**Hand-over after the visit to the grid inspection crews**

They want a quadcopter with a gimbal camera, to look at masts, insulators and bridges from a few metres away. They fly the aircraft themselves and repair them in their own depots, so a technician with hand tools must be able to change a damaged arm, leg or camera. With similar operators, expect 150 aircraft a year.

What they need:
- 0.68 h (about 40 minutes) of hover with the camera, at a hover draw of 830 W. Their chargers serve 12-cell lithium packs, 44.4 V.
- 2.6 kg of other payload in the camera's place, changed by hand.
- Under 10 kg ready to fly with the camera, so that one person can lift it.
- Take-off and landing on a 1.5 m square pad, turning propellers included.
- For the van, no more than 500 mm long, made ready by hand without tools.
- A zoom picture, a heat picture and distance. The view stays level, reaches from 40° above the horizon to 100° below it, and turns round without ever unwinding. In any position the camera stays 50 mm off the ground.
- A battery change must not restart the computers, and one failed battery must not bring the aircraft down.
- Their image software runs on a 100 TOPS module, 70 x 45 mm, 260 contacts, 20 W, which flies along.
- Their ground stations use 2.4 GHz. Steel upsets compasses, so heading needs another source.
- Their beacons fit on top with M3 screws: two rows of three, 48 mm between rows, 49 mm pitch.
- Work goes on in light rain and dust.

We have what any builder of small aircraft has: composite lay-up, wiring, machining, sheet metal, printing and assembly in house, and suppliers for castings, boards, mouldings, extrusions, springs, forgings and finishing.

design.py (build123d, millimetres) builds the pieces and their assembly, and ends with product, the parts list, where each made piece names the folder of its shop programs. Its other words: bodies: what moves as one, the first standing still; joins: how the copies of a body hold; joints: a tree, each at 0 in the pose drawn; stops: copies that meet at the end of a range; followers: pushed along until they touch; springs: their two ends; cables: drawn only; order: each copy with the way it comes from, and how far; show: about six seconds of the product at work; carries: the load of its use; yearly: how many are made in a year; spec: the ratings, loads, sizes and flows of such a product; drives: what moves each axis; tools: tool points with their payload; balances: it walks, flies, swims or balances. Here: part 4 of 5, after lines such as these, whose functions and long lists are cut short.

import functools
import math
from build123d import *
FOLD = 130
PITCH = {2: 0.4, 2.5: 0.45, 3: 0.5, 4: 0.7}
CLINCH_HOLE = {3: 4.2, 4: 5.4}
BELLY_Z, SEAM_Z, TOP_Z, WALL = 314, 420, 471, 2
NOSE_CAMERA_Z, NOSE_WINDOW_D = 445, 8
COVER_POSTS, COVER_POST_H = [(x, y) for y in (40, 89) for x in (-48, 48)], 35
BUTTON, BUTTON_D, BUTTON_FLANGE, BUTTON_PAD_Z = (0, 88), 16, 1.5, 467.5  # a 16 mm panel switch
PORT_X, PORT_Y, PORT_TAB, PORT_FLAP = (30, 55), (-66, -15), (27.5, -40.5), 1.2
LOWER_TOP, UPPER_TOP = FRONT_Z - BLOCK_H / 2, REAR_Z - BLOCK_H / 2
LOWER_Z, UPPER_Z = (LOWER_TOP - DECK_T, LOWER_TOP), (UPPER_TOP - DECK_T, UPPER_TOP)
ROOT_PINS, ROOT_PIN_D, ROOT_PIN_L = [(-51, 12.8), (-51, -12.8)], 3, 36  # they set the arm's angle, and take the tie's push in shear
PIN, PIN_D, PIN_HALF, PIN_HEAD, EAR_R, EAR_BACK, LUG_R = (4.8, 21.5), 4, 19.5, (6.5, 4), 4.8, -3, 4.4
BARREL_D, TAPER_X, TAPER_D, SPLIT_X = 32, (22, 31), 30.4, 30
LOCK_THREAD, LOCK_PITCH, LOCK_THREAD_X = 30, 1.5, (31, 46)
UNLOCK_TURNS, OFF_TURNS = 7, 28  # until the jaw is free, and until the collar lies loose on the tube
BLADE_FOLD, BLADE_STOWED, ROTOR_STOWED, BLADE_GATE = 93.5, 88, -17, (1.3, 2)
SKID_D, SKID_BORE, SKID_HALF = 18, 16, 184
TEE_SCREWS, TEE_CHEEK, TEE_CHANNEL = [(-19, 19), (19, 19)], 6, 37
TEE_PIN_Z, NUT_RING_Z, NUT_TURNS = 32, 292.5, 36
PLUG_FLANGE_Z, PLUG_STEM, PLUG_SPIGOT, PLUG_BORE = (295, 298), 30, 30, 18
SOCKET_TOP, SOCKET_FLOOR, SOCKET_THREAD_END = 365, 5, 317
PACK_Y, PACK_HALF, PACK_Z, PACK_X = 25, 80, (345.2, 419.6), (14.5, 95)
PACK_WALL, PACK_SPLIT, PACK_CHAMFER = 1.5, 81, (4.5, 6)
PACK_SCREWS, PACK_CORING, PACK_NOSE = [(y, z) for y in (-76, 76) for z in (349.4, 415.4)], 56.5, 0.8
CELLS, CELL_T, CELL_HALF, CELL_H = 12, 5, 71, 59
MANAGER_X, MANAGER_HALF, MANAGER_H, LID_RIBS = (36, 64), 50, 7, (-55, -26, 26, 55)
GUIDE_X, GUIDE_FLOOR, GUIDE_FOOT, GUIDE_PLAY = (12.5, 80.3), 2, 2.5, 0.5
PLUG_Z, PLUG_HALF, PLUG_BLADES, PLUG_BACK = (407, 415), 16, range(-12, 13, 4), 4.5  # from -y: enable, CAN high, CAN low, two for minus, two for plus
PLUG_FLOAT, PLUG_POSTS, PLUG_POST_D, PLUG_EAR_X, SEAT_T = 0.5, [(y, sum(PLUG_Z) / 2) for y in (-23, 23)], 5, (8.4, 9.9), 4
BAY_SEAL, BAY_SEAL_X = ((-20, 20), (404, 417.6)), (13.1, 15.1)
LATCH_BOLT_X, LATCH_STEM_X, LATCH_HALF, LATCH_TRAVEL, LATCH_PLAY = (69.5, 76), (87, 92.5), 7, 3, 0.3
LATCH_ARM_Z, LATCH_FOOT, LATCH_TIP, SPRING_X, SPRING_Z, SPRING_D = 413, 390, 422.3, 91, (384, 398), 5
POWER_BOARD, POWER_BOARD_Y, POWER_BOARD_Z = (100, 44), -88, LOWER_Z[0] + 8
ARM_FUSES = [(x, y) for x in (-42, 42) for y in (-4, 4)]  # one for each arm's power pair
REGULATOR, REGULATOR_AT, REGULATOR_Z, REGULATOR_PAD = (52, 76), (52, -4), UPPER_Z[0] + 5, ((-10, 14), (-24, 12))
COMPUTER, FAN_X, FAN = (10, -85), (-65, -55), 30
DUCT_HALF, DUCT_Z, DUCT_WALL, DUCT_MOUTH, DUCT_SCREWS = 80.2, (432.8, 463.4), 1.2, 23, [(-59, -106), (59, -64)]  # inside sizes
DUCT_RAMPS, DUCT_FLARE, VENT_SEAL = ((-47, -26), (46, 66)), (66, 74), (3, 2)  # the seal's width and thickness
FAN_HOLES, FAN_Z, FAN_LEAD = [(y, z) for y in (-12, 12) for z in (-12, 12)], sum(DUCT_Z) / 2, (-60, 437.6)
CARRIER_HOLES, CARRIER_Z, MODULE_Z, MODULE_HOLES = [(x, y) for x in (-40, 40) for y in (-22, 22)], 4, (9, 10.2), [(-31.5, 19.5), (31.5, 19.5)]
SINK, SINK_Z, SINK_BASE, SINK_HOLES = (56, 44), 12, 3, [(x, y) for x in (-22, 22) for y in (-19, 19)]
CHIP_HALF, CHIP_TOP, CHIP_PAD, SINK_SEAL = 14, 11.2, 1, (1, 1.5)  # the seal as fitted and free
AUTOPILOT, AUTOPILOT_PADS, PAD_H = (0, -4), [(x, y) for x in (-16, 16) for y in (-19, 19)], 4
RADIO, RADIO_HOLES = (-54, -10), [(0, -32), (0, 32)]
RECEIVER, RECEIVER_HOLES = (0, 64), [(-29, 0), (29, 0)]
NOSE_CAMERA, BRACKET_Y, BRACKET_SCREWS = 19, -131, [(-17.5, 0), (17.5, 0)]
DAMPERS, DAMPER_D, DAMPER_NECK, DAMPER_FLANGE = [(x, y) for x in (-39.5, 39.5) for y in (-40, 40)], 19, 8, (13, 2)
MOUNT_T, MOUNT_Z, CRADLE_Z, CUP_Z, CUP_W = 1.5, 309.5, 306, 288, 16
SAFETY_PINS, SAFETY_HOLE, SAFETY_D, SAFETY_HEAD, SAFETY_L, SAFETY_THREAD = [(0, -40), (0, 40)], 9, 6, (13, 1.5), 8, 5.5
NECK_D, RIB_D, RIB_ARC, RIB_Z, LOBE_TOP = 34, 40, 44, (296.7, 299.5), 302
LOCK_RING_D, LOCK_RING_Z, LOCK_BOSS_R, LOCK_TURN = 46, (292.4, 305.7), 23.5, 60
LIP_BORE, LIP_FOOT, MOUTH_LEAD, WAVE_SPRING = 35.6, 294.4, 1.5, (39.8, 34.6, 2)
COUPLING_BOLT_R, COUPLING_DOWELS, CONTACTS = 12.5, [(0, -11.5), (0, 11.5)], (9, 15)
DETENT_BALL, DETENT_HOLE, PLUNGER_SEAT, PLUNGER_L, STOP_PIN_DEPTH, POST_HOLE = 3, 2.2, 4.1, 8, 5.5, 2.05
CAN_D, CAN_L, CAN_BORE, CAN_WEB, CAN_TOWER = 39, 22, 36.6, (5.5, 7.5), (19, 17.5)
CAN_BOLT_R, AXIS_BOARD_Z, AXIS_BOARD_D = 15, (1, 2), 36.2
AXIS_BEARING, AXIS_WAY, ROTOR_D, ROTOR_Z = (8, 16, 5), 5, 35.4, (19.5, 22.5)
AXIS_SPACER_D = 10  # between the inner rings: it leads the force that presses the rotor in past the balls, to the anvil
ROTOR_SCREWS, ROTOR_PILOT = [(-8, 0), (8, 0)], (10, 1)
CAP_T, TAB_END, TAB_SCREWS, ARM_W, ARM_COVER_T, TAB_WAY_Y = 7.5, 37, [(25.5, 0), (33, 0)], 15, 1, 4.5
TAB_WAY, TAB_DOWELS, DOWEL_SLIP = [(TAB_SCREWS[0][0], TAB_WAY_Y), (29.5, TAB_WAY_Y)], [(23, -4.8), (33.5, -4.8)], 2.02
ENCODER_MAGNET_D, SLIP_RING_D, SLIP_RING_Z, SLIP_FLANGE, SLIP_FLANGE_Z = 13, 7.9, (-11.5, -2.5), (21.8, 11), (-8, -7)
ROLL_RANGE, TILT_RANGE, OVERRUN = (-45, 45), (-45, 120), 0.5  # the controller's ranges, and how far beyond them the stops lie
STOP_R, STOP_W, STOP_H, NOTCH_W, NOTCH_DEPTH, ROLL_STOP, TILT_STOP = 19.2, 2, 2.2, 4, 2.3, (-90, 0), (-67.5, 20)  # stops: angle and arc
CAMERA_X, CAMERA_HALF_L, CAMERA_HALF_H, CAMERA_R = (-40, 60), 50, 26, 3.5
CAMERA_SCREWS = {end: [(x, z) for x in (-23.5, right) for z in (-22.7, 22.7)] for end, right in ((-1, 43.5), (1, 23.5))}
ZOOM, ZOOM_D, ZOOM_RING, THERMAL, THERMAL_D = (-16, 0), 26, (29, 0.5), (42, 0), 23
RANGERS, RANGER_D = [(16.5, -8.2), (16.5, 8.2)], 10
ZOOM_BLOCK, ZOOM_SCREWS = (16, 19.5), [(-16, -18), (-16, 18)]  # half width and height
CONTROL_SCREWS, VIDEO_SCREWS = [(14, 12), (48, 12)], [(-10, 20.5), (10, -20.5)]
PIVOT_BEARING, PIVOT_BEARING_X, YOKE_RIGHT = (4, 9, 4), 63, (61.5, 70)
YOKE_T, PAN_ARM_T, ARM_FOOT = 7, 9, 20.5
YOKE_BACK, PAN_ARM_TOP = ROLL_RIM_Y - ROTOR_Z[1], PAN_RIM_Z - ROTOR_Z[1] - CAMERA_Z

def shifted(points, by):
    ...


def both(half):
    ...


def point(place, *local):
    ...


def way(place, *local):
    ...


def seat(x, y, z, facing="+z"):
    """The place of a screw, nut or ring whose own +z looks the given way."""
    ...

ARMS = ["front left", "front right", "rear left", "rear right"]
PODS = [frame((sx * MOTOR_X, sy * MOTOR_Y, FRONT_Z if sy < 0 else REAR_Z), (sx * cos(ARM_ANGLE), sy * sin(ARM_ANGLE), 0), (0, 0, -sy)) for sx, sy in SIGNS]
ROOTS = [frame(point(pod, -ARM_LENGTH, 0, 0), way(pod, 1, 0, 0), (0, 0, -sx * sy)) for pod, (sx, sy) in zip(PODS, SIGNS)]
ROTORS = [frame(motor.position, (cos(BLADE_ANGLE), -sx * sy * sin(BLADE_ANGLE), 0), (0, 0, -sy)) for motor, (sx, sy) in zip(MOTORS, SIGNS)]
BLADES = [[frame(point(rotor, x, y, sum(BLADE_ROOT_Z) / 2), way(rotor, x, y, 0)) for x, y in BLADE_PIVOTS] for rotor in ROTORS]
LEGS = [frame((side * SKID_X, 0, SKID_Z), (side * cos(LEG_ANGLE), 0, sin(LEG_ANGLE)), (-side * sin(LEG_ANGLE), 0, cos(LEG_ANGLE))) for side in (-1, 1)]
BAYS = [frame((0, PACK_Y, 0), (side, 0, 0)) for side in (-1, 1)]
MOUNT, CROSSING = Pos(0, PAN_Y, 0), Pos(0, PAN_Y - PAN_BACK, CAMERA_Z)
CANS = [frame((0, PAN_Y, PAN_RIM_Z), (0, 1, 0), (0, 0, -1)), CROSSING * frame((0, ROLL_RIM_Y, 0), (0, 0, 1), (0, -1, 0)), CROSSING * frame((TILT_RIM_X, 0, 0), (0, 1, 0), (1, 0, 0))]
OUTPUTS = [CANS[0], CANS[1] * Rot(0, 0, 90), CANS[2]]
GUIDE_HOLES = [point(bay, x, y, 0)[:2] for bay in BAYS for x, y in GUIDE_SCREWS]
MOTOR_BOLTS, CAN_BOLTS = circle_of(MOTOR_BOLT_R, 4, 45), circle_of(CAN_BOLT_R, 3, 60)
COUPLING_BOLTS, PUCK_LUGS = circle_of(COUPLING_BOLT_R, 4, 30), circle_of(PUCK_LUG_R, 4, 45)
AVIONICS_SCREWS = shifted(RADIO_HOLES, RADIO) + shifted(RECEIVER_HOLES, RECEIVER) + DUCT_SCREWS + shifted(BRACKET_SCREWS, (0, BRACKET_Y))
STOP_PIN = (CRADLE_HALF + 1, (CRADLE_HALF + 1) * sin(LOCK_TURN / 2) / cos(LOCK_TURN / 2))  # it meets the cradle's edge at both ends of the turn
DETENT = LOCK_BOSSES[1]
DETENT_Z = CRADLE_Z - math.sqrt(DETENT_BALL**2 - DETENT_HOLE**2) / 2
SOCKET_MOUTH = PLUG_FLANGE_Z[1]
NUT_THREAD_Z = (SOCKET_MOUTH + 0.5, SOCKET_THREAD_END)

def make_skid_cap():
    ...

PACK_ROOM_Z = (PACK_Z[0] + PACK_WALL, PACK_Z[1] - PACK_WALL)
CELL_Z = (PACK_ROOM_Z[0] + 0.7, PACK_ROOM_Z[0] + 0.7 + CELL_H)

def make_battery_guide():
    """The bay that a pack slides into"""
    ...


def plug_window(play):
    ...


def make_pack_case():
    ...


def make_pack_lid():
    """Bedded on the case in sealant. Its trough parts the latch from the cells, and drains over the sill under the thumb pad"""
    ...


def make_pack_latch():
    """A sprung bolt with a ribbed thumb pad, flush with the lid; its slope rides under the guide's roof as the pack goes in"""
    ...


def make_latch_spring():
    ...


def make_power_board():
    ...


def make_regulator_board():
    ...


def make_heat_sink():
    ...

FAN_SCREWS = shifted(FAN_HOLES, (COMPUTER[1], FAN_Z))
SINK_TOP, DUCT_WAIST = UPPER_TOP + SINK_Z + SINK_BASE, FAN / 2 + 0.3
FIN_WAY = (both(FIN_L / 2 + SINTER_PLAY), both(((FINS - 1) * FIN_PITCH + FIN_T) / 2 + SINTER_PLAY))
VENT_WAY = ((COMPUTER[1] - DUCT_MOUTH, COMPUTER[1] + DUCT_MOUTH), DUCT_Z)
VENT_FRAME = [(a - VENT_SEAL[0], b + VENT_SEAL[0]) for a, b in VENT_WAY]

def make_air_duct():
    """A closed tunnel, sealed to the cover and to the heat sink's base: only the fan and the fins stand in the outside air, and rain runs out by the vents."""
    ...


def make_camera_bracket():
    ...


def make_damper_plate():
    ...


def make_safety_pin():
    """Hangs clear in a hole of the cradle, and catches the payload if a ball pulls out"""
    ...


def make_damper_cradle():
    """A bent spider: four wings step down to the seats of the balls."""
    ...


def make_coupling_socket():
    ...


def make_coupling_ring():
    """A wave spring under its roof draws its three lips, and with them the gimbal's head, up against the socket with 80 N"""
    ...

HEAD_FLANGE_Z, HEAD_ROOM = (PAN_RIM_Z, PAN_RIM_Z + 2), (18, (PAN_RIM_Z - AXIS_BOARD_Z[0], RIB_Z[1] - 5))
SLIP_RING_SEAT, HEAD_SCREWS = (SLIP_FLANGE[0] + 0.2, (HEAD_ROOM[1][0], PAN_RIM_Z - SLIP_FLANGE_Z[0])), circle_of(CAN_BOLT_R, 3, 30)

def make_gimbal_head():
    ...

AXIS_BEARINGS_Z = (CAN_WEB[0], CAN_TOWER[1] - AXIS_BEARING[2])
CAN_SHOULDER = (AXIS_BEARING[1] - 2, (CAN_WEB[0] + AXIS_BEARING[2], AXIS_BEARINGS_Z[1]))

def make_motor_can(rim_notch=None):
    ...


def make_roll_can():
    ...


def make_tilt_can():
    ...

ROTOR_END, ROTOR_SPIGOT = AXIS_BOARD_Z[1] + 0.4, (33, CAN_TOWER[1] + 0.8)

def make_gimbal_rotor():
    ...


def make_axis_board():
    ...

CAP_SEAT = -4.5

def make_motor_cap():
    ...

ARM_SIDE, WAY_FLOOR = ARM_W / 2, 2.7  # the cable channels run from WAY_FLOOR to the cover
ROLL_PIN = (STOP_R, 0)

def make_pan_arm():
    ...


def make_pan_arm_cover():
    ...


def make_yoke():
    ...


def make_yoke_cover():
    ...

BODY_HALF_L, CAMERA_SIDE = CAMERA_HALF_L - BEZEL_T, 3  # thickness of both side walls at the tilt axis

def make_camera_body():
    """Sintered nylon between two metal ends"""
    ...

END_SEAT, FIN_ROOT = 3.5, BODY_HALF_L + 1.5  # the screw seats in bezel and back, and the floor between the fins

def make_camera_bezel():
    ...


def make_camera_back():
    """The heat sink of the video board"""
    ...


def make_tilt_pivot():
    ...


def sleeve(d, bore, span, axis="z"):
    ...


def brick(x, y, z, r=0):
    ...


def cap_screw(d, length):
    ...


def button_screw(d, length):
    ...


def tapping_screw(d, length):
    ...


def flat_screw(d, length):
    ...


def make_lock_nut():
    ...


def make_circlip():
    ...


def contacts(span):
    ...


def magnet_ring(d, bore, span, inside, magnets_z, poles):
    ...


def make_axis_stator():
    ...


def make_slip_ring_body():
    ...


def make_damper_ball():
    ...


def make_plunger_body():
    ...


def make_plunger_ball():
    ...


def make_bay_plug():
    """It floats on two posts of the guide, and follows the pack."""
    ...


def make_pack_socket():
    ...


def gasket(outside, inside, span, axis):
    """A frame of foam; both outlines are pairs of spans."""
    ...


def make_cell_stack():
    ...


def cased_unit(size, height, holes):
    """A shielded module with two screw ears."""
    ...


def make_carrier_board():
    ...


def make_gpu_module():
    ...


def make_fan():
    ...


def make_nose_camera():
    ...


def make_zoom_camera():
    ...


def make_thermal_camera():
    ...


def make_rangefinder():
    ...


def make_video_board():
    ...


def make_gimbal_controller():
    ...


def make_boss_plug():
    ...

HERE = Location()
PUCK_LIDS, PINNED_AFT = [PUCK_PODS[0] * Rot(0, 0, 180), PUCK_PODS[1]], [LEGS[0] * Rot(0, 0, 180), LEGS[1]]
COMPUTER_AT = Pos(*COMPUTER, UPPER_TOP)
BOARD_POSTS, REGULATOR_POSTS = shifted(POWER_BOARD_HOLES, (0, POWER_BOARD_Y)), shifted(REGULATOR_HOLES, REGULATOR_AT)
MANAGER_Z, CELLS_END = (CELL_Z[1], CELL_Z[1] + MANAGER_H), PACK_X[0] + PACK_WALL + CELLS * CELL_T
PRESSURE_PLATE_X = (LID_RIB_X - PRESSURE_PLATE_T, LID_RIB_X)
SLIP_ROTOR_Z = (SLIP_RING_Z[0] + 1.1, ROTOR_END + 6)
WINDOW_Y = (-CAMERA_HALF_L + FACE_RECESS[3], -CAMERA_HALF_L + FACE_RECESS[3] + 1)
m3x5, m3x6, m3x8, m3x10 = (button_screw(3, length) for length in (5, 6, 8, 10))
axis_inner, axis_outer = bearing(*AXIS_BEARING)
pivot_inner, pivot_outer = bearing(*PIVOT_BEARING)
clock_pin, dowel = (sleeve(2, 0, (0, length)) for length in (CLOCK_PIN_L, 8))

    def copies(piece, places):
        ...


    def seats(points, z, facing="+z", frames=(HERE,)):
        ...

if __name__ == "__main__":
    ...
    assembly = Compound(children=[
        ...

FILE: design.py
        *copies(make_lock_nut(), [leg * seat(TEE_CHEEK, y, z, "+x") for leg in LEGS for y, z in TEE_SCREWS]),  # Tee nut
        *copies(sleeve(SKID_D, SKID_BORE, both(SKID_HALF), "y"), LEGS),  # Skid tube
        *copies(make_skid_cap(), [leg * seat(0, end * SKID_HALF, 0, facing) for leg in LEGS for end, facing in ((-1, "+y"), (1, "-y"))]),  # Skid cap

        *copies(make_battery_guide(), BAYS),  # Battery guide
        *copies(m3x6, seats(GUIDE_HOLES, LOWER_TOP + GUIDE_FOOT)),  # Guide screw
        *copies(make_bay_plug(), BAYS),  # Bay plug
        *copies(sleeve(8, 2.7, (0, 0.8)), [bay * seat(PLUG_EAR_X[0] - 0.1, y, z, "-x") for bay in BAYS for y, z in PLUG_POSTS]),  # Plug washer
        *copies(tapping_screw(2.2, 6.5), [bay * seat(PLUG_EAR_X[0] - 0.9, y, z, "-x") for bay in BAYS for y, z in PLUG_POSTS]),  # Plug screw
        *copies(gasket(BAY_SEAL, plug_window(PLUG_FLOAT), BAY_SEAL_X, "x"), BAYS),  # Bay seal
        *copies(make_pack_case(), BAYS),  # Pack case
        *copies(make_pack_lid(), BAYS),  # Pack lid
        *copies(tapping_screw(2.9, 9.5), [bay * seat(PACK_SPLIT + 2.5, y, z, "+x") for bay in BAYS for y, z in PACK_SCREWS]),  # Pack screw
        *copies(make_cell_stack(), BAYS),  # Cell stack
        *copies(brick(MANAGER_X, both(MANAGER_HALF), MANAGER_Z), BAYS),  # Pack manager
        *copies(brick(MANAGER_X, both(MANAGER_HALF), (MANAGER_Z[1], PACK_ROOM_Z[1])), BAYS),  # Top foam
        *copies(brick((PACK_X[0] + PACK_WALL + 1, PACK_X[0] + 12), both(PLUG_HALF), (CELL_Z[1], PLUG_Z[0])), BAYS),  # Socket foam
        *copies(brick((CELLS_END, PRESSURE_PLATE_X[0]), both(CELL_HALF - 1), CELL_Z), BAYS),  # End foam
        *copies(brick(PRESSURE_PLATE_X, both(CELL_HALF - 1), CELL_Z), BAYS),  # Pressure plate
        *copies(make_pack_socket(), BAYS),  # Pack socket
        *copies(make_pack_latch(), BAYS),  # Pack latch
        *copies(make_latch_spring(), [bay * Pos(SPRING_X, 0, SPRING_Z[0]) for bay in BAYS]),  # Latch spring

        Pos(0, POWER_BOARD_Y, POWER_BOARD_Z) * make_power_board(),  # Power board-1
        *copies(brick(both(5), both(1.5), (0, 3)), seats(shifted(ARM_FUSES, (0, POWER_BOARD_Y)), POWER_BOARD_Z + 1.6)),  # Arm fuse
        Pos(*REGULATOR_AT, REGULATOR_Z) * make_regulator_board(),  # Regulator board-1
        Pos(*REGULATOR_AT, UPPER_TOP) * brick(*REGULATOR_PAD, (0, REGULATOR_Z - UPPER_TOP + 0.5)),  # Regulator pad-1
        *copies(sleeve(CLINCH_HOLE[3], 3, (0, POWER_BOARD_Z - LOWER_Z[0])), seats(BOARD_POSTS, LOWER_Z[0])),  # Board standoff
        *copies(sleeve(CLINCH_HOLE[3], 3, (0, REGULATOR_Z - UPPER_Z[0])), seats(REGULATOR_POSTS, UPPER_Z[0])),  # Short standoff
        *copies(m3x6, seats(BOARD_POSTS, POWER_BOARD_Z + 1.6) + seats(REGULATOR_POSTS, REGULATOR_Z + 1.6)),  # Board screw
        COMPUTER_AT * make_carrier_board(),  # Carrier board-1
        *copies(m3x10, seats(CARRIER_HOLES, CARRIER_Z + 1.6, frames=[COMPUTER_AT])),  # Carrier screw
        COMPUTER_AT * make_gpu_module(),  # GPU module-1
        *copies(button_screw(2.5, 5), seats(MODULE_HOLES, MODULE_Z[1], frames=[COMPUTER_AT])),  # Module screw
        COMPUTER_AT * brick(both(CHIP_HALF), both(CHIP_HALF), (CHIP_TOP, CHIP_TOP + CHIP_PAD)),  # Chip pad-1
        COMPUTER_AT * Pos(0, 0, SINK_Z) * make_heat_sink(),  # Heat sink-1
        Pos(*COMPUTER, SINK_TOP) * gasket((both(SINK[0] / 2), both(DUCT_WAIST + DUCT_WALL)), FIN_WAY, (0, SINK_SEAL[1]), "z"),  # Sink seal-1
        *copies(cap_screw(2.5, 8), seats(SINK_HOLES, SINK_Z + SINK_BASE, frames=[COMPUTER_AT])),  # Sink screw
        HERE * make_air_duct(),  # Air duct-1
        *copies(gasket(VENT_FRAME, VENT_WAY, (0, VENT_SEAL[1]), "x"), [Pos(x, 0, 0) for x in (-DUCT_HALF - VENT_SEAL[1], DUCT_HALF)]),  # Vent seal
        Pos(0, COMPUTER[1], FAN_Z) * make_fan(),  # Fan-1
        *copies(tapping_screw(2.9, 16), [seat(FAN_X[0], y, z, "-x") for y, z in FAN_SCREWS]),  # Fan screw
        Pos(*AUTOPILOT, UPPER_TOP + PAD_H) * brick(both(22), both(30), (0, 16), 3),  # Flight controller-1
        *copies(brick(both(5), both(5), (0, PAD_H)), seats(shifted(AUTOPILOT_PADS, AUTOPILOT), UPPER_TOP)),  # Gel pad
        Pos(*RADIO, UPPER_TOP) * cased_unit((40, 54), 12, RADIO_HOLES),  # Radio-1
        Pos(*RECEIVER, UPPER_TOP) * cased_unit((48, 34), 10, RECEIVER_HOLES),  # RTK receiver-1
        Pos(0, BRACKET_Y, UPPER_TOP) * make_camera_bracket(),  # Camera bracket-1
        *copies(m3x6, seats(AVIONICS_SCREWS, UPPER_TOP + 2)),  # Avionics screw
        Pos(0, BRACKET_Y, NOSE_CAMERA_Z) * make_nose_camera(),  # Nose camera-1
        *copies(cap_screw(2, 5), [seat(side * (NOSE_CAMERA / 2 + 2), BRACKET_Y, NOSE_CAMERA_Z, facing) for side, facing in ((-1, "-x"), (1, "+x"))]),  # Nose camera screw

        MOUNT * make_damper_plate(),  # Damper plate-1
        *copies(make_damper_ball(), seats(DAMPERS, 0, frames=[MOUNT])),  # Damper ball
        MOUNT * make_damper_cradle(),  # Damper cradle-1
        *copies(make_safety_pin(), seats(SAFETY_PINS, MOUNT_Z, frames=[MOUNT])),  # Safety pin
        *copies(m3x6, seats(SAFETY_PINS, MOUNT_Z + MOUNT_T, frames=[MOUNT])),  # Safety screw
        MOUNT * make_coupling_socket(),  # Coupling socket-1
        *copies(m3x6, seats(COUPLING_BOLTS, CRADLE_Z + MOUNT_T, frames=[MOUNT])),  # Coupling screw
        *copies(dowel, seats(COUPLING_DOWELS, RIB_Z[1] - 2.5, frames=[MOUNT])),  # Locating post
        MOUNT * contacts((RIB_Z[1], CRADLE_Z)),  # Contact block-1
        MOUNT * make_coupling_ring(),  # Coupling ring-1
        MOUNT * Pos(0, 0, LOBE_TOP) * sleeve(*WAVE_SPRING[:2], (0, WAVE_SPRING[2])),  # Wave spring-1
        MOUNT * Pos(*STOP_PIN, LOCK_RING_Z[1] - STOP_PIN_DEPTH) * dowel,  # Stop pin-1
        MOUNT * Pos(*DETENT, 0) * make_plunger_body(),  # Plunger body-1
        MOUNT * Pos(*DETENT, DETENT_Z) * make_plunger_ball(),  # Plunger ball-1
        MOUNT * make_gimbal_head(),  # Gimbal head-1
        MOUNT * contacts((HEAD_ROOM[1][1], RIB_Z[1])),  # Contact pad-1
        *copies(cap_screw(2.5, 8), seats(HEAD_SCREWS, HEAD_FLANGE_Z[1], frames=[MOUNT])),  # Head screw

        CANS[0] * make_slip_ring_body(),  # Slip ring body-1
        CANS[0] * sleeve(4.1, 0, SLIP_ROTOR_Z),  # Slip ring rotor-1
        CANS[0] * make_motor_can(),  # Motor can-1
        CANS[1] * make_roll_can(),  # Roll can-1
        CANS[2] * make_tilt_can(),  # Tilt can-1
        *copies(make_axis_stator(), CANS),  # Axis stator
        *copies(make_axis_board(), [can * Pos(0, 0, AXIS_BOARD_Z[0]) for can in CANS]),  # Axis board
        *copies(axis_outer, [can * Pos(0, 0, z) for can in CANS for z in AXIS_BEARINGS_Z]),  # Axis bearing outer
        *copies(axis_inner, [can * Pos(0, 0, z) for can in CANS for z in AXIS_BEARINGS_Z]),  # Axis bearing inner
        *copies(sleeve(AXIS_SPACER_D, AXIS_BEARING[0] + 0.1, CAN_SHOULDER[1]), OUTPUTS),  # Axis spacer
        *copies(make_gimbal_rotor(), OUTPUTS),  # Gimbal rotor
        *copies(magnet_ring(ROTOR_D, ROTOR_SPIGOT[0] + 0.06, (CAN_WEB[1] + 1, ROTOR_Z[0]), 30.6, (CAN_WEB[1] + 1.5, CAN_TOWER[1] - 0.9), 14), OUTPUTS),  # Axis magnet ring
        *copies(make_circlip(), [output * Pos(0, 0, CAN_WEB[0] - 0.8) for output in OUTPUTS]),  # Axis circlip
        *copies(sleeve(ENCODER_MAGNET_D, AXIS_BEARING[0] + 0.06, (ROTOR_END, ROTOR_END + 2)), OUTPUTS),  # Encoder magnet
        *copies(sleeve(AXIS_WAY - 0.1, 4.2, (ROTOR_END, ROTOR_Z[1] + 2.1)), OUTPUTS),  # Cable bush
        *copies(make_motor_cap(), CANS[1:]),  # Motor cap
        *copies(cap_screw(2.5, 10), seats(CAN_BOLTS + TAB_SCREWS, CAP_SEAT, "-z", CANS[1:])),  # Cap screw
        *copies(dowel, seats(TAB_DOWELS, -5, frames=CANS[1:])),  # Cap dowel
        CROSSING * make_pan_arm(),  # Pan arm-1
        CROSSING * Plane.YZ.offset(-ARM_SIDE).location * make_pan_arm_cover(),  # Pan arm cover-1
        *copies(flat_screw(3, 12), seats(ROTOR_SCREWS, ROTOR_Z[1] + PAN_ARM_T, frames=OUTPUTS[:1])),  # Pan screw
        CROSSING * make_yoke(),  # Yoke-1
        CROSSING * seat(ROLL_PIN[0], YOKE_BACK + STOP_H, ROLL_PIN[1], "-y") * dowel,  # Roll stop-1
        CROSSING * Pos(0, 0, ARM_SIDE - ARM_COVER_T) * make_yoke_cover(),  # Yoke cover-1
        *copies(m3x10, seats(ROTOR_SCREWS, ROTOR_Z[1] + YOKE_T, frames=OUTPUTS[1:2])),  # Roll screw
        CROSSING * seat(PIVOT_BEARING_X, 0, 0, "+x") * pivot_outer,  # Pivot bearing outer-1
        CROSSING * seat(PIVOT_BEARING_X, 0, 0, "+x") * pivot_inner,  # Pivot bearing inner-1
        CROSSING * make_boss_plug(),  # Boss plug-1

        CROSSING * make_camera_body(),  # Camera body-1
        *copies(m3x6, seats(ROTOR_SCREWS, ROTOR_Z[1] + CAMERA_SIDE, frames=OUTPUTS[2:])),  # Tilt screw
        CROSSING * make_tilt_pivot(),  # Tilt pivot-1
        *copies(flat_screw(3, 6), [CROSSING * seat(CAMERA_X[1], y, z, "+x") for y, z in ROTOR_SCREWS]),  # Pivot screw
        CROSSING * make_camera_bezel(),  # Camera bezel-1
        CROSSING * make_camera_back(),  # Camera back-1
        *copies(tapping_screw(2.2, 9.5), [CROSSING * seat(x, end * (CAMERA_HALF_L - END_SEAT), z, facing) for end, facing in ((-1, "-y"), (1, "+y")) for x, z in CAMERA_SCREWS[end]]),  # Camera screw
        CROSSING * Pos(ZOOM[0], 0, 0) * make_zoom_camera(),  # Zoom camera-1
        CROSSING * Pos(THERMAL[0], 0, 0) * make_thermal_camera(),  # Thermal camera-1
        CROSSING * Pos(RANGERS[0][0], 0, 0) * make_rangefinder(),  # Rangefinder-1
        CROSSING * Pos(ZOOM[0], ZOOM_RING[1], 0) * sleeve(ZOOM_D, 0, WINDOW_Y, "y"),  # Zoom window-1
        CROSSING * Pos(THERMAL[0], 0, 0) * sleeve(THERMAL_D, 0, WINDOW_Y, "y"),  # Thermal window-1
        *copies(sleeve(RANGER_D, 0, WINDOW_Y, "y"), [CROSSING * Pos(x, 0, z) for x, z in RANGERS]),  # Rangefinder window
        CROSSING * make_gimbal_controller(),  # Gimbal controller-1
        *copies(flat_screw(2.5, 10), seats(ZOOM_SCREWS + CONTROL_SCREWS, -CAMERA_HALF_H, "-z", [CROSSING])),  # Floor screw
        CROSSING * make_video_board(),  # Video board-1
        *copies(cap_screw(2, 8), [CROSSING * seat(x, BODY_HALF_L - 3.6, z, "-y") for x, z in VIDEO_SCREWS]),  # Video screw
    ])


# ======================================================================== The product
def made(material, finish, **more):
    return {"material": material, "finish": finish, **more}


def bought(name, finish=None, grams=None, material=None, **more):
    return {"bought": name, **{k: v for k, v in (("finish", finish), ("grams", grams), ("material", material)) if v}, **more}


def black(name):
    return bought(name, "blackened steel")


def thread(male, d, start, end, pitch=None):
    return {"male": male, "d": d, "pitch": pitch or PITCH[d], "from": list(start), "to": list(end)}


ALLOY, HARD_ALLOY, NYLON = "aluminium 6061-T6", "aluminium 7075-T6", "PA12"
ANODISED, DYED, BRIGHT, CARBON = "#1c1c1d anodised", "#1b1b1c plastic", "aluminium", "#151516 plastic"
BOARD_GREEN, SHIELD = "#1d5c34 plastic", "#8a8d91 paint"

MADE = {
    **{name: made("ASA", DYED) for name in ("Lower shell", "Cover")},
    **{name: made("PC-ABS V0", DYED) for name in ("Battery guide", "Pack case")},
    **{name: made(NYLON, DYED) for name in ("Light housing", "Antenna stub", "Puck base", "Puck lid", "Skid tee", "Pack lid", "Pack latch", "Air duct", "Camera bracket", "Camera body")},
    **{name: made(ALLOY, ANODISED) for name in ("Lower deck", "Upper deck", "Root tie", "Keel", "Front truss", "Rear truss", "Hinge jaw", "Motor pod", "Damper plate", "Coupling socket", "Coupling ring", "Gimbal head",
                                                "Motor can", "Roll can", "Tilt can", "Gimbal rotor", "Motor cap", "Pan arm", "Pan arm cover", "Yoke", "Yoke cover", "Camera bezel", "Camera back", "Heat sink", "Accessory plate", "Safety pin")},
    "Seam angle": made("aluminium 6063-T6", ANODISED),
    "Port cover": made("silicone", "#77787a rubber"),
    **{name: made(HARD_ALLOY, ANODISED) for name in ("Root block", "Leg beam", "Leg plug")},
    "Hinge tongue": made(HARD_ALLOY, ANODISED, threads=[thread(True, LOCK_THREAD, (TAPER_X[1] + 3, 0, 0), (LOCK_THREAD_X[1], 0, 0), LOCK_PITCH)]),
    "Lock collar": made(ALLOY, ANODISED, threads=[thread(False, LOCK_THREAD, (TAPER_X[1] + 2, 0, 0), (LOCK_THREAD_X[1] + 1, 0, 0), LOCK_PITCH)]),
    "Leg socket": made(ALLOY, ANODISED, threads=[thread(True, LOCK_THREAD, (0, 0, SOCKET_MOUTH), (0, 0, SOCKET_THREAD_END), LOCK_PITCH)]),
    "Leg nut": made(ALLOY, ANODISED, threads=[thread(False, LOCK_THREAD, (0, 0, NUT_THREAD_Z[0]), (0, 0, NUT_THREAD_Z[1]), LOCK_PITCH)]),
    "Hinge pin": made("stainless steel 420", "stainless steel"),
    "Motor shaft": made("stainless steel 420", "stainless steel"),
    "Tilt pivot": made(HARD_ALLOY, ANODISED),
    "Motor base": made(ALLOY, BRIGHT),
    "Motor bell": made(ALLOY, BRIGHT),
    "Propeller hub": made(HARD_ALLOY, "#3c3c3e anodised"),
    "Hub plate": made(HARD_ALLOY, "#2a2a2c anodised"),
    "CCW blade": made("PA6-GF30", "#434345 plastic"),
    "CW blade": made("PA6-GF30", "#434345 plastic"),
    "Skid cap": made("rubber EPDM", "black rubber"),
    "Light lens": made("acrylic", "#ff3a22 plastic"),
    "Damper cradle": made("aluminium 5052-H32", ANODISED),
    "Latch spring": made("stainless steel 304", "stainless steel"),
    **{name: made("FR4", BOARD_GREEN) for name in ("Power board", "Regulator board", "Axis board", "Light board")},
}
PROPELLER_MOTOR = "frameless brushless outrunner motor 5509, 150 rpm/V, 44.4 V, 900 W"
AXIS_MOTOR = "frameless brushless gimbal motor 3007, 12 V, 5.6 ohm, 8 W"
PLUNGER = "spring plunger with ball 4 x 8, 5 N"
SLIP_RING = "flanged capsule slip ring 7.9, 12 ways of 1 A, with a video pair"
ARM_CONNECTOR = "keyed latching push-pull connector 13, plug and socket: two 30 A, three signal and one coax contact"
BOUGHT = {
    **{name: black("ISO7380 M3x6") for name in ("Guide screw", "Board screw", "Avionics screw", "Coupling screw", "Safety screw", "Tilt screw")},
    **{name: black("ISO7380 M3x8") for name in ("Keel screw", "Beam screw", "Post screw", "Mount screw", "Shaft screw")},
    **{name: black("ISO7380 M3x10") for name in ("Keel bolt", "Carrier screw", "Blade screw", "Roll screw")},
    **{name: black("ISO4762 M2.5x8") for name in ("Pod cover screw", "Sink screw")},
    "Angle screw": black("ISO7380 M3x5"),
    "Tail screw": black("ISO7380 M3x30"),
    "Truss screw": black("ISO7380 M4x10"),
    **{name: black("ISO7380 M2.5x5") for name in ("Seam screw", "Module screw")},
    **{name: black("TAPPING 2.2x6.5") for name in ("Puck screw", "Plug screw")},
    "Accessory screw": bought("ISO7380 M3x5", "stainless steel"),
    "Cover screw": bought("ISO7380 M3x10", "stainless steel"),
    "Jaw screw": bought("ISO7380 M2.5x10", "stainless steel"),
    "Head screw": bought("ISO4762 M2.5x8", "stainless steel"),
    "Long root bolt": black("ISO4762 M4x45"),
    "Short root bolt": black("ISO4762 M4x40"),
    "Clamp screw": black("ISO4762 M3x10"),
    "Key screw": black("ISO7380 M2.5x4"),
    "Motor screw": black("ISO10642 M3x8"),
    "Hub screw": black("ISO7380 M3x20"),
    "Socket screw": black("ISO4762 M4x12"),
    "Tee screw": black("ISO7380 M3x16"),
    "Tee nut": black("ISO10511 M3"),
    "Pack screw": black("TAPPING 2.9x9.5"),
    "Fan screw": black("TAPPING 2.9x16"),
    "Nose camera screw": black("ISO4762 M2x5"),
    "Cap screw": black("ISO4762 M2.5x10"),
    "Pan screw": black("ISO10642 M3x12"),
    "Pivot screw": black("ISO10642 M3x6"),
    "Camera screw": black("TAPPING 2.2x9.5"),
    "Floor screw": black("ISO10642 M2.5x10"),
    "Video screw": black("ISO4762 M2x8"),
    "Root nut": bought("CLINCH M4"),
    **{name: bought("CLINCH M3") for name in ("Belly nut", "Deck nut")},
    "Board standoff": bought("STANDOFF M3x8"),
    "Short standoff": bought("STANDOFF M3x5"),
    "Pin clip": bought("DIN6799 3.2"),

    "Collar ring": bought("ORING 28x1.5", material="rubber NBR"),
    "Nut ring": bought("ORING 24x1.5", material="rubber NBR"),
    "Shaft washer": bought("hardened washer 3.2 x 8 x 1", "blackened steel", 0.3, "steel C45"),
    "Plug washer": bought("large washer ISO 7093 2.7 x 8 x 0.8", "stainless steel", 0.3, "stainless steel 304"),
    "Bearing spacer": bought("ground bearing spacer 6.1 x 8 x 4", "stainless steel", 0.7, "stainless steel 304"),
    "Axis spacer": bought("ground bearing spacer 8.1 x 10 x 2", "stainless steel", 0.4, "stainless steel 304"),
    "Wave spring": bought("crest-to-crest wave spring 34.6 x 39.8, coiled from 0.3 flat wire, with shim ends, free height 4, 80 N at 2", "stainless steel", 2, "stainless spring steel 301", flexible=True),
    "Blade washer": bought("wave spring washer 6.4 x 12, free height 1.3, 30 N at 0.6", "stainless steel", 0.15, "stainless spring steel 301", flexible=True),
    **{f"{name} grommet": bought(f"rubber grommet for a {size} hole in 2 mm sheet", "black rubber", 0.2, "rubber EPDM") for name, size in (("Round", "9 mm"), ("Front", "9 x 17"), ("Rear", "9 x 25"))},
    "Phase grommet": bought("sealing grommet for three 2.2 mm leads, 8 mm hole in a 3 mm wall", "black rubber", 0.2, "rubber EPDM"),
    "Pod bush": bought("flanged rubber cable bush for an 8 mm hole", "black rubber", 0.2, "rubber EPDM"),
    "Cable bush": bought("nylon tube 4.9 x 4.2, cut to 22.2", "white plastic", 0.1, "PA6"),
    **{f"{name} pad": bought(f"silicone thermal gap pad {size}, {grade} W/mK, self-adhesive on one side", "#7fa0c8 rubber", grams, "silicone")
       for name, size, grade, grams in (("Heat", "22 x 32 x 1", 3, 2), ("Chip", "28 x 28 x 1", 6, 2.4), ("Regulator", "24 x 36 x 3.5", 3, 8))},
    **{f"{name} foam": bought(f"self-adhesive foam pad {size}", "black rubber", grams, "foam") for name, size, grams in (("Top", "100 x 28 x 5", 1), ("Socket", "32 x 9.5 x 0.8", 0.1), ("End", "140 x 59 x 10, fitted at 8.2", 4))},
    **{f"{name} seal": bought(f"self-adhesive closed-cell foam gasket {size}", "black rubber", 0.2, "foam") for name, size in (("Bay", "40 x 13.6 x 2"), ("Sink", "56 x 33 x 1.5"), ("Vent", "52 x 36.6 x 2"))},
    "Pressure plate": bought("G10 glass-epoxy sheet 0.8, cut to 140 x 59", "#b9c08a plastic", 12, "FR4"),
    **{f"{name} pin": bought(f"slotted spring pin ISO 8752 3 x {length}", "stainless steel", grams, "stainless spring steel 301") for name, length, grams in (("Tee", 28, 1), ("Root", ROOT_PIN_L, 1.3))},
    "Key pin": bought("ISO2338 3x28"),
    **{name: bought("ISO2338 2x8") for name in ("Locating post", "Stop pin", "Roll stop", "Cap dowel")},
    **{name: bought("ISO2338 2x4") for name in ("Arm pin", "Leg pin")},
    **{f"{where} bearing {ring}": bought(f"BEARING {size}") for where, size in (("Motor", 696), ("Axis", 688), ("Pivot", 684)) for ring in ("inner", "outer")},
    "Axis circlip": bought("DIN 471 circlip 8 x 0.8", "blackened steel", 0.2, "spring steel", flexible=True),
    "Hinge bush": bought("flanged bronze-backed PTFE plain bearing 4 x 5.5 x 4", "#5a4a38 paint", 0.5, "phosphor bronze"),
    "Cover post": bought("hex standoff M3 x 35, male and female", BRIGHT, 2.5, ALLOY, threads=[thread(True, 3, (0, 0, 0), (0, 0, -6)), thread(False, 3, (0, 0, COVER_POST_H), (0, 0, COVER_POST_H - 8))]),
    "Mount post": bought("round standoff M3 x 30, 5 across, female at both ends", BRIGHT, 1.3, ALLOY,
                         threads=[thread(False, 3, (0, 0, z), (0, 0, z + depth)) for z, depth in ((MOUNT_Z + MOUNT_T, 8), (LOWER_Z[0], -8))]),
    "Arm tube": bought("carbon fibre tube 24 x 22, cut to 268, with a key hole and a pin hole in line", CARBON, 30, "carbon fibre"),
    "Leg tube": bought("carbon fibre tube 24 x 22, cut to 283, with two pin holes", CARBON, 32, "carbon fibre"),
    "Skid tube": bought("carbon fibre tube 18 x 16, cut to 368", CARBON, 30, "carbon fibre"),
    "Motor stator": bought(PROPELLER_MOTOR, "copper", 92),
    "Motor magnet ring": bought(PROPELLER_MOTOR, "#4a4946 paint", 48),
    "Axis stator": bought(AXIS_MOTOR, "copper", 22),
    "Axis magnet ring": bought(AXIS_MOTOR, "#4a4946 paint", 16),
    "Encoder magnet": bought("diametral ring magnet 13 x 8 x 2, N52", "nickel", 1.2),
    "Slip ring body": bought(SLIP_RING, "black plastic", 2),
    "Slip ring rotor": bought(SLIP_RING, "black plastic", 1),
    "Arm socket": bought(ARM_CONNECTOR, "#222222 plastic", 4),
    "Arm plug": bought(ARM_CONNECTOR, "#222222 plastic", 4),
    "Speed controller": bought("conformally coated brushless speed controller 44.4 V 30 A, CAN, with a bus voltage limit on braking and a 5 V lamp output", "#202a44 plastic", 20),
    "Radio antenna": bought("2.4 GHz printed dipole antenna", BOARD_GREEN, 2),
    "GNSS antenna": bought("active dual-band GNSS patch antenna, 60 mm, 3.3 V", "#c9b99a plastic", 34),
    "Cell stack": bought("lithium-ion pouch battery 12S1P, 44.4 V 7 Ah, 6 C", "#b9bcc2 paint", 1130),
    "Pack manager": bought("battery management board 12S 42 A with cell balancer, protection, 60 A fuse, thermistor, precharge and two-way switch with ideal-diode mode", BOARD_GREEN, 30),
    "Pack socket": bought("seven-blade battery connector socket, 80 A", "#222222 plastic", 8),
    "Bay plug": bought("seven-blade battery connector plug, float mount, 80 A", "#222222 plastic", 8),
    "Arm fuse": bought("surface-mount fuse 30 A, 60 V DC, 10 x 3 x 3", "white plastic", 0.3),
    "Carrier board": bought("GPU carrier board with solid-state drive, 12 V", BOARD_GREEN, 48, "FR4", threads=[thread(False, 2.5, (x, y, MODULE_Z[0]), (x, y, CARRIER_Z)) for x, y in MODULE_HOLES]),
    "GPU module": bought("GPU computer module 70 x 45, 100 TOPS, 20 W", "#202020 plastic", 28, threads=[thread(False, 2.5, (x, y, SINK_Z), (x, y, SINK_Z - 5.5)) for x, y in SINK_HOLES]),
    "Fan": bought("fan 30 x 30 x 10, IP67, 5 V 1 W", "black plastic", 8),
    "Flight controller": bought("flight controller with dual inertial units, barometers and compass, 5 V 2 W, two feeds", "#d8701c paint", 60),
    "Gel pad": bought("silicone gel damping pad 10 x 10 x 4, self-adhesive", "#9fb4c0 plastic", 0.4, "silicone"),
    "Radio": bought("2.4 GHz two-antenna data and video radio, 12 V 6 W", SHIELD, 45),
    "RTK receiver": bought("two-antenna RTK GNSS receiver, 5 V 1 W", SHIELD, 22),
    "Nose camera": bought("19 mm pilot camera module, 5 V 1 W", "#0f2a26 plastic", 8, threads=[thread(False, 2, (s * NOSE_CAMERA / 2, 0, 0), (s * (NOSE_CAMERA / 2 - 4), 0, 0)) for s in (-1, 1)]),
    "Nose window": bought("glass window 8 x 1", "clear", 0.1, "glass"),
    "Power button": bought("sealed momentary push button switch 16 mm, flush, 48 V 2 A", "#2c2c2e paint", 9, threads=[thread(True, BUTTON_D, (0, 0, -BUTTON_FLANGE), (0, 0, -14), 1)]),
    "Button nut": bought("panel nut M16 x 1", "nickel", 3, threads=[thread(False, BUTTON_D, (0, 0, 0), (0, 0, -3), 1)]),
    "Expansion socket": bought("flanged panel socket, USB-C and Ethernet", "#222222 plastic", 6),
    "Damper ball": bought("silicone gimbal damper ball 19 x 20", "#2b2b2c rubber", 5, "silicone"),
    "Plunger body": bought(PLUNGER, "stainless steel", 0.4),
    "Plunger ball": bought(PLUNGER, "stainless steel", 0.1),
    "Contact block": bought("spring-pin connector, 12 contacts, 3 A", "#222222 plastic", 1.5),
    "Contact pad": bought("pad connector for spring pins, 12 contacts, 3 A", "gold", 1.2),
    "Boss plug": bought("blanking plug 9.5", "black plastic", 0.2, "PA6"),
    "Zoom camera": bought("4K block camera with 20x zoom, 12 V 4 W", "#101014 plastic", 150, threads=[thread(False, 2.5, (0, y, -ZOOM_BLOCK[1]), (0, y, 5 - ZOOM_BLOCK[1])) for _, y in ZOOM_SCREWS]),
    "Thermal camera": bought("thermal camera core 640 x 512 with 14 mm lens, 3.3 V 1 W", "#202020 plastic", 35),
    "Rangefinder": bought("laser rangefinder module, 5 V 1 W", "#202020 plastic", 30),
    "Zoom window": bought("coated glass window 26 x 1", "clear", 1.3, "glass"),
    "Thermal window": bought("coated germanium window 23 x 1", "#1f9c78 paint", 2.2, "glass"),
    "Rangefinder window": bought("coated glass window 10 x 1", "#2f86b8 paint", 0.2, "glass"),
    "Gimbal controller": bought("three-axis gimbal controller board with inertial unit, 12 V 1 W", BOARD_GREEN, 12, threads=[thread(False, 2.5, (x, y, -ZOOM_BLOCK[1]), (x, y, 5 - ZOOM_BLOCK[1])) for x, y in CONTROL_SCREWS]),
    "Video board": bought("video encoder board with thermal pad, 12 V 3 W", BOARD_GREEN, 24, "FR4"),
}


def of(k, *names, each=1):
    """The copies that belong to arm, leg, pack or axis number k."""
    return [f"{name}-{k * each + i + 1}" for name in names for i in range(each)]


def one(*names):
    return of(0, *names)


def all_of(name, count):
    return of(0, name, each=count)


def blades_of(k):
    return of(k // 2, "CCW blade" if k in (0, 3) else "CW blade", each=2)


def tip_of(k):
    """What hangs on pod k: light and radio antenna in front, the GNSS puck at the rear."""
    if k < 2:
        return of(k, "Light housing", "Light lens", "Light board", "Antenna stub", "Radio antenna")
    return of(k - 2, "Puck base", "Puck lid", "GNSS antenna") + of(k - 2, "Puck screw", each=4)


def can_of(k):
    return one(("Motor can", "Roll can", "Tilt can")[k])


def axis_fixed(k):
    return can_of(k) + of(k, "Axis stator", "Axis board") + of(k, "Axis bearing outer", each=2)


def axis_moving(k):
    return of(k, "Gimbal rotor", "Axis magnet ring", "Axis spacer", "Axis circlip", "Encoder magnet", "Cable bush") + of(k, "Axis bearing inner", each=2)


SIDES, AXES = ["left", "right"], ["pan", "roll", "tilt"]
UP, DOWN, AHEAD, AFT, LEFT, RIGHT = (0, 0, 1), (0, 0, -1), (0, -1, 0), (0, 1, 0), (-1, 0, 0), (1, 0, 0)
bodies, joins, joints, stops, drives, springs, ready_to_fold = {"frame": []}, [], [], [], [], [], {}


def join(how, first, others):
    joins.extend([copy, other, how] for copy, other in zip(first, others * len(first) if len(others) == 1 else others))


def joint(name, kind, on, moves, place, at, axis, **more):
    joints.append({"name": name, "type": kind, "on": on, "moves": moves, "at": point(place, *at), "axis": way(place, *axis), **more})


for k, arm in enumerate(ARMS):
    bodies[f"{arm} arm"] = (of(k, "Hinge tongue", "Arm tube", "Arm pin", "Motor pod", "Key screw", "Speed controller", "Heat pad", "Phase grommet", "Pod bush", "Motor base", "Motor stator") + of(k, "Hinge bush", "Pod cover screw", "Motor bearing outer", each=2)
                            + of(k, "Clamp screw", "Motor screw", each=4) + tip_of(k))
    bodies[f"{arm} collar"] = of(k, "Lock collar", "Collar ring")
    bodies[f"{arm} rotor"] = of(k, "Motor magnet ring", "Motor bell", "Motor shaft", "Bearing spacer", "Shaft washer", "Shaft screw", "Propeller hub", "Hub plate") + of(k, "Motor bearing inner", "Hub screw", "Blade screw", "Blade washer", each=2)
    spin = 1 if k in (0, 3) else -1  # seen from above
    stowed = {f"{arm} lock": 360 * UNLOCK_TURNS, f"{arm} rotor": ROTOR_STOWED}  # the blades trail along the arm
    hub, back = Vector(way(ROTORS[k], 1, 0, 0)), -Vector(way(PODS[k], 1, 0, 0))
    for i in range(2):
        stowed[f"{arm} blade {i + 1}"] = math.copysign(BLADE_STOWED, (1 - 2 * i) * hub.cross(back).Z)
    ready_to_fold.update(stowed)
    joint(f"{arm} fold", "hinge", "frame", f"{arm} arm", ROOTS[k], (*PIN, 0), UP, range=[0, FOLD], after=stowed, holds_by=of(k, "Lock collar", "Hinge jaw"))
    joint(f"{arm} lock", "screw", f"{arm} arm", f"{arm} collar", ROOTS[k], (TAPER_X[0], 0, 0), RIGHT, range=[0, 360 * OFF_TURNS], pitch=LOCK_PITCH, comes_out=True, holds_by=of(k, "Collar ring", "Hinge tongue"))
    joint(f"{arm} rotor", "hinge", f"{arm} arm", f"{arm} rotor", Pos(ROTORS[k].position), (0, 0, 0), (0, 0, spin))
    for i, name in enumerate(blades_of(k)):
        bodies[f"{arm} blade {i + 1}"] = [name]
        joint(f"{arm} blade {i + 1}", "hinge", f"{arm} rotor", f"{arm} blade {i + 1}", BLADES[k][i], (0, 0, 0), UP, range=list(both(BLADE_FOLD)), holds_by=[of(k, "Blade washer", each=2)[i], name])
    stops += [{"joint": f"{arm} fold", "at": 0, "between": of(k, "Hinge tongue", "Hinge jaw")}, {"joint": f"{arm} fold", "at": FOLD, "between": of(k, "Hinge tongue", "Root block")}]
    drives.append({"joint": f"{arm} rotor", "by": of(k, "Motor stator", "Motor magnet ring"), "rated": 0.65, "peak": 1.4, "speed": 30000})
    join("glue", of(k, "Arm tube", "Motor stator", "Motor magnet ring", "Heat pad", "Arm socket"), of(k, "Hinge tongue", "Motor base", "Motor bell", "Speed controller", "Hinge jaw"))
    join("clamp", of(k, "Arm tube"), of(k, "Motor pod"))
    join("press", of(k, "Hinge bush", each=2) + of(k, "Arm pin"), of(k, "Hinge tongue"))
    join("press", of(k, "Root pin", each=2), of(k, "Root block"))
    join("press", of(k, "Pod bush", "Phase grommet"), of(k, "Motor pod"))
    join("press", of(k, "Motor bearing outer", each=2), of(k, "Motor base"))
    join("press", of(k, "Motor bearing inner", each=2) + of(k, "Motor bell"), of(k, "Motor shaft"))
    join("snap", of(k, "Pin clip"), of(k, "Hinge pin"))

for k, side in enumerate(SIDES):
    join("glue", of(k, "Light lens", "Light board", "Antenna stub"), of(k, "Light housing"))
    join("glue", of(k, "Radio antenna", "GNSS antenna"), of(k, "Antenna stub", "Puck base"))
    join("glue", of(k, "Leg tube", "Bay seal", "Pack socket", "Cell stack", "Pack lid", "Pack manager"), of(k, "Leg plug", "Battery guide", *3 * ["Pack case"], "Cell stack"))
    join("clamp", of(k, "Leg tube", "Skid tube"), of(k, "Skid tee"))
    join("press", of(k, "Skid cap", each=2), of(k, "Skid tube"))
    join("glue", of(k, "Top foam", "Socket foam", "End foam", "Pressure plate"), of(k, "Pack manager", "Cell stack", "Cell stack", "End foam"))
    join("press", of(k, "Key pin", "Tee pin", "Leg pin"), of(k, "Leg socket", "Skid tee", "Leg plug"))
    join("press", of(k, "Cap dowel", each=2), of(k, "Motor cap"))
    bodies[f"{side} leg"] = of(k, "Leg plug", "Leg tube", "Leg pin", "Skid tee", "Skid tube", "Tee pin") + of(k, "Tee screw", "Tee nut", "Skid cap", each=2)
    bodies[f"{side} leg nut"] = of(k, "Leg nut", "Nut ring")
    joint(f"{side} leg", "slide", "frame", f"{side} leg", LEGS[k], (0, 0, SOCKET_MOUTH), DOWN, range=[0, PLUG_STEM + 5], comes_out=True, lifted=True, after={f"{side} leg nut": 360 * NUT_TURNS}, holds_by=of(k, "Leg nut", "Leg socket"))
    # The nut is free after 13 turns, and then slides down the tube
    joint(f"{side} leg nut", "screw", "frame", f"{side} leg nut", LEGS[k], (0, 0, SOCKET_MOUTH), DOWN, range=[0, 360 * NUT_TURNS], pitch=LOCK_PITCH, comes_out=True, holds_by=of(k, "Nut ring", "Leg tube"))
    bodies[f"{side} pack"] = of(k, "Pack case", "Pack lid", "Cell stack", "Pack manager", "Top foam", "Socket foam", "End foam", "Pressure plate", "Pack socket", "Latch spring") + of(k, "Pack screw", each=4)
    bodies[f"{side} latch"] = of(k, "Pack latch")
    joint(f"{side} pack", "slide", "frame", f"{side} pack", BAYS[k], (PACK_X[0], 0, sum(PACK_Z) / 2), RIGHT, range=[0, 72], comes_out=True, after={f"{side} latch": LATCH_TRAVEL}, holds_by=of(k, "Pack latch", "Battery guide"))
    joint(f"{side} latch", "slide", f"{side} pack", f"{side} latch", BAYS[k], (SPRING_X, 0, LATCH_ARM_Z), DOWN, range=[0, LATCH_TRAVEL])
    stops += [{"joint": f"{side} latch", "at": 0, "between": of(k, "Pack latch", "Pack case")}, {"joint": f"{side} latch", "at": LATCH_TRAVEL, "between": of(k, "Pack latch", "Pack lid")}]
    springs.append({"copy": of(k, "Latch spring")[0], "from": [f"{side} pack", point(BAYS[k], SPRING_X, 0, SPRING_Z[0])], "to": [f"{side} latch", point(BAYS[k], SPRING_X, 0, SPRING_Z[1])]})

bodies["port cover"] = one("Port cover")
joint("port", "slide", "frame", "port cover", Pos(sum(PORT_X) / 2, sum(PORT_Y) / 2, TOP_Z), (0, 0, 0), UP, range=[0, 30], comes_out=True, holds_by=one("Port cover", "Cover"))

bodies["coupling ring"] = one("Coupling ring", "Wave spring", "Stop pin", "Plunger body")
bodies["detent ball"] = one("Plunger ball")
joint("coupling", "hinge", "frame", "coupling ring", MOUNT, (0, 0, RIB_Z[1]), DOWN, range=[0, LOCK_TURN], holds_by=one("Plunger ball", "Damper cradle"))
joint("detent", "slide", "coupling ring", "detent ball", MOUNT, (*DETENT, DETENT_Z), DOWN, range=[0, 0.8])
stops += [{"joint": "coupling", "at": at, "between": one("Stop pin", "Damper cradle")} for at in (0, LOCK_TURN)]

bodies["gimbal head"] = one("Gimbal head", "Contact pad", "Slip ring body") + all_of("Head screw", 3) + axis_fixed(0)
joint("gimbal release", "slide", "frame", "gimbal head", MOUNT, (0, 0, RIB_Z[1]), DOWN, range=[0, 9], comes_out=True, after={"coupling": LOCK_TURN}, holds_by=one("Coupling ring", "Gimbal head"))
bodies["pan arm"] = axis_moving(0) + axis_fixed(1) + one("Pan arm", "Pan arm cover", "Motor cap", "Slip ring rotor") + of(0, "Pan screw", "Cap dowel", each=2) + of(0, "Cap screw", each=5)
bodies["yoke"] = axis_moving(1) + axis_fixed(2) + one("Yoke", "Yoke cover", "Roll stop", "Pivot bearing outer", "Boss plug") + of(1, "Motor cap") + all_of("Roll screw", 2) + of(1, "Cap dowel", each=2) + of(1, "Cap screw", each=5)
bodies["camera"] = (axis_moving(2) + one("Camera body", "Tilt pivot", "Pivot bearing inner", "Camera bezel", "Camera back", "Zoom camera", "Thermal camera", "Rangefinder", "Zoom window", "Thermal window", "Gimbal controller", "Video board")
                    + of(0, "Tilt screw", "Pivot screw", "Rangefinder window", "Video screw", each=2) + all_of("Floor screw", 4) + all_of("Camera screw", 8))
# Pan turns without end on its slip ring. Roll and tilt have hard stops, which guard their leads while the power is off.
for k, (on, moves, axis, travel) in enumerate((("gimbal head", "pan arm", UP, {}), ("pan arm", "yoke", AFT, {"range": list(ROLL_RANGE)}), ("yoke", "camera", RIGHT, {"range": list(TILT_RANGE)}))):
    joint(AXES[k], "hinge", on, moves, Pos(point(CANS[k], 0, 0, CAN_L / 2)), (0, 0, 0), axis, **travel)
    drives.append({"joint": AXES[k], "by": of(k, "Axis stator", "Axis magnet ring"), "rated": 0.09, "peak": 0.16, "speed": 180})
    join("glue", of(k, "Axis stator", "Axis magnet ring", "Encoder magnet", "Cable bush"), can_of(k) + 3 * of(k, "Gimbal rotor"))
    join("press", of(k, "Axis bearing outer", each=2), can_of(k))
    join("press", of(k, "Axis bearing inner", each=2), of(k, "Gimbal rotor"))
    join("snap", of(k, "Axis circlip"), of(k, "Gimbal rotor"))
stops += [{"joint": "roll", "at": at, "between": one("Roll stop", "Roll can")} for at in ROLL_RANGE]
stops += [{"joint": "tilt", "at": at, "between": one("Camera body", "Tilt can")} for at in TILT_RANGE]

join("press", all_of("Root nut", 4) + all_of("Belly nut", 2) + all_of("Deck nut", 8) + all_of("Board standoff", 4), one("Lower deck"))
join("press", all_of("Deck nut", 24)[8:] + all_of("Short standoff", 4), one("Upper deck"))
join("press", one("Stop pin", "Roll stop", "Pivot bearing inner", "Boss plug"), one("Coupling ring", "Yoke", "Tilt pivot", "Yoke"))
join("press", all_of("Locating post", 2), one("Coupling socket"))
join("glue", one("Pivot bearing outer", "Slip ring body", "Slip ring rotor"), one("Yoke", "Gimbal head", "Cable bush"))
join("glue", one("Chip pad", "Sink seal", "Regulator pad"), one("GPU module", "Heat sink", "Upper deck"))
join("glue", all_of("Vent seal", 2), one("Air duct"))
join("glue", all_of("Arm fuse", 4), one("Power board"))  # soldered
join("glue", one("Contact block", "Contact pad", "Accessory plate"), one("Coupling socket", "Gimbal head", "Cover"))
join("glue", one("Nose window", "Expansion socket", "Pan arm cover", "Yoke cover", "Plunger body"), one("Cover", "Cover", "Pan arm", "Yoke", "Coupling ring"))
join("glue", one("Zoom window", "Thermal window", "Thermal camera", "Rangefinder") + all_of("Rangefinder window", 2), one("Camera bezel"))
for holder in ("Upper deck", "Flight controller"):
    join("glue", all_of("Gel pad", 4), one(holder))
for holder in ("Damper plate", "Damper cradle"):
    join("snap", all_of("Damper ball", 4), one(holder))


# ---- Order of assembly
def put(copies, heading=None, travel=20, place=HERE, **more):
    return {"put": copies, **({"from": way(place, *heading), "travel": travel} if heading else {}), **more}


def group(name, steps, heading, travel, place=HERE):
    """Builds a sub-assembly aside, then fits it."""
    return [{"group": name, "steps": steps}, put(["@" + name], heading, travel, place)]


def bearing_steps(name, k, place, between=()):
    first, second = (put([of(k, f"{name} bearing {ring}", each=2)[i] for ring in ("outer", "inner")], heading, 20, place) for i, heading in enumerate((DOWN, UP)))
    return [first, *between, second]


def root_steps(k):
    root, screws = ROOTS[k], of(k, "Jaw screw", each=6)
    steps = [put(of(k, "Root block")), put(of(k, "Hinge jaw"), RIGHT, 40, root), put(screws[:3], AFT, 15, root), put(screws[3:], AHEAD, 15, root), put(of(k, "Arm socket"), RIGHT, 50, root)]
    return group(f"{ARMS[k]} root", steps, RIGHT, 40, root)


def arm_steps(k):
    arm, root, pod, n = ARMS[k], ROOTS[k], PODS[k], k % 2
    bell = [put(of(k, "Motor bell")), put(of(k, "Motor shaft"), UP, 35, pod), put(of(k, "Motor magnet ring"), DOWN, 20, pod)]
    motor = [put(of(k, "Motor base")), *bearing_steps("Motor", k, pod, [put(of(k, "Bearing spacer"), UP, 20, pod)]), put(of(k, "Motor stator"), UP, 20, pod),
             *group(f"{arm} bell", bell, UP, 25, pod), put(of(k, "Shaft washer"), DOWN, 10, pod), put(of(k, "Shaft screw"), DOWN, 12, pod)]
    if k < 2:
        stub = [put(of(n, "Antenna stub")), put(of(n, "Radio antenna"), UP, 60, pod)]
        light = [put(of(n, "Light housing")), put(of(n, "Light lens"), RIGHT, 10, pod), put(of(n, "Light board"), UP, 30, pod), *group(f"{arm} stub", stub, DOWN, 15, pod)]
        tip = [*group(f"{arm} light", light, DOWN, 10, pod), put(of(k, "Pod cover screw", each=2), DOWN, 15, pod)]
    else:
        tip = [put(of(n, "Puck base"), DOWN, 10, pod), put(of(k, "Pod cover screw", each=2), DOWN, 45, pod), put(of(n, "GNSS antenna"), DOWN, 15, pod), put(of(n, "Puck lid"), DOWN, 15, pod), put(of(n, "Puck screw", each=4), UP, 10, pod)]
    controller = [put(of(k, "Speed controller")), put(of(k, "Heat pad"), UP, 5, pod)]
    drive = [put(of(k, "Motor pod")), put(of(k, "Phase grommet"), UP, 6, pod), put(of(k, "Pod bush"), LEFT, 65, pod), *group(f"{arm} motor", motor, UP, 20, pod), put(of(k, "Motor screw", each=4), DOWN, 20, pod), *group(f"{arm} controller", controller, DOWN, 15, pod), *tip]
    collar = [put(of(k, "Lock collar")), put(of(k, "Collar ring"), RIGHT, 15, root)]
    bushes = of(k, "Hinge bush", each=2)
    steps = [put(of(k, "Hinge tongue")), put(bushes[:1], UP, 15, root), put(bushes[1:], DOWN, 15, root), put(of(k, "Arm tube"), RIGHT, 40, root), put(of(k, "Arm pin"), DOWN, 8, pod),
             *group(f"{arm} lock", collar, RIGHT, 290, root), *group(f"{arm} drive", drive, RIGHT, 60, root), put(of(k, "Key screw"), DOWN, 10, pod), put(of(k, "Clamp screw", each=4), UP, 15, pod)]
    return [put(of(k, "Arm plug"), RIGHT, 45, root), *group(f"{arm} boom", steps, RIGHT, 40, root), put(of(k, "Hinge pin"), UP, 42), put(of(k, "Pin clip"), RIGHT, 7, root)]


def propeller_steps(k):
    rotor = ROTORS[k]
    steps = [put(of(k, "Propeller hub")), put(blades_of(k), UP, 15, rotor), put(of(k, "Blade washer", each=2), UP, 8, rotor), put(of(k, "Hub plate"), UP, 8, rotor), put(of(k, "Blade screw", each=2), UP, 14, rotor)]
    return [*group(f"{ARMS[k]} propeller", steps, UP, 10, rotor), put(of(k, "Hub screw", each=2), UP, 24, rotor)]


def leg_steps(k):
    leg, caps = LEGS[k], of(k, "Skid cap", each=2)
    nut = [put(of(k, "Leg nut")), put(of(k, "Nut ring"), DOWN, 10, leg)]
    steps = [put(of(k, "Leg plug")), put(of(k, "Leg tube"), DOWN, 40, leg), put(of(k, "Leg pin"), AFT, 8, PINNED_AFT[k]), *group(f"{SIDES[k]} nut", nut, DOWN, 325, leg), put(of(k, "Skid tee"), DOWN, 40, leg), put(of(k, "Tee pin"), LEFT, 30, leg),
             put(of(k, "Skid tube"), AHEAD, 230), put(of(k, "Tee screw", each=2), LEFT, 20, leg), put(of(k, "Tee nut", each=2), RIGHT, 8, leg), put(caps[:1], AHEAD, 50), put(caps[1:], AFT, 50)]
    return [put(of(k, "Leg socket"), DOWN, 30, leg), put(of(k, "Socket screw", each=4), DOWN, 80, leg), put(of(k, "Key pin"), RIGHT, 30, leg), *group(f"{SIDES[k]} leg", steps, DOWN, 40, leg)]


def guide_steps(k):
    bay = BAYS[k]
    steps = [put(of(k, "Battery guide")), put(of(k, "Bay plug"), LEFT, 20, bay), put(of(k, "Plug washer", each=2), LEFT, 6, bay), put(of(k, "Plug screw", each=2), LEFT, 12, bay), put(of(k, "Bay seal"), RIGHT, 80, bay)]
    return group(f"{SIDES[k]} bay", steps, UP, 90)


def pack_steps(k):
    bay = BAYS[k]
    lid = [put(of(k, "Pack lid")), put(of(k, "Latch spring"), UP, 40), put(of(k, "Pack latch"), UP, 35)]
    cells = [put(of(k, "Cell stack")), put(of(k, "Pack manager"), UP, 10), put(of(k, "Top foam", "Socket foam"), UP, 10), put(of(k, "End foam"), RIGHT, 10, bay), put(of(k, "Pressure plate"), RIGHT, 10, bay)]
    steps = [put(of(k, "Pack case")), put(of(k, "Pack socket"), LEFT, 15, bay), *group(f"{SIDES[k]} cells", cells, RIGHT, 70, bay), *group(f"{SIDES[k]} lid", lid, RIGHT, 20, bay), put(of(k, "Pack screw", each=4), RIGHT, 25, bay)]
    return group(f"{SIDES[k]} battery", steps, RIGHT, 75, bay)


def axis_steps(k):
    can = CANS[k]
    rotor = [put(of(k, "Gimbal rotor")), put(of(k, "Axis magnet ring"), DOWN, 20, can), put(of(k, "Cable bush"), UP, 25, can)]
    steps = [put(can_of(k)), *bearing_steps("Axis", k, can, [put(of(k, "Axis spacer"), UP, 20, can)]), put(of(k, "Axis stator"), UP, 20, can), *group(f"{AXES[k]} rotor", rotor, UP, 25, can),
             put(of(k, "Axis circlip"), DOWN, 10, can), put(of(k, "Encoder magnet"), DOWN, 10, can), put(of(k, "Axis board"), DOWN, 10, can)]
    return steps + ([put(of(k - 1, "Motor cap"), DOWN, 10, can), put(of(k - 1, "Cap screw", each=5)[:3], DOWN, 15, can), put(of(k - 1, "Cap dowel", each=2), DOWN, 15, can)] if k else [])
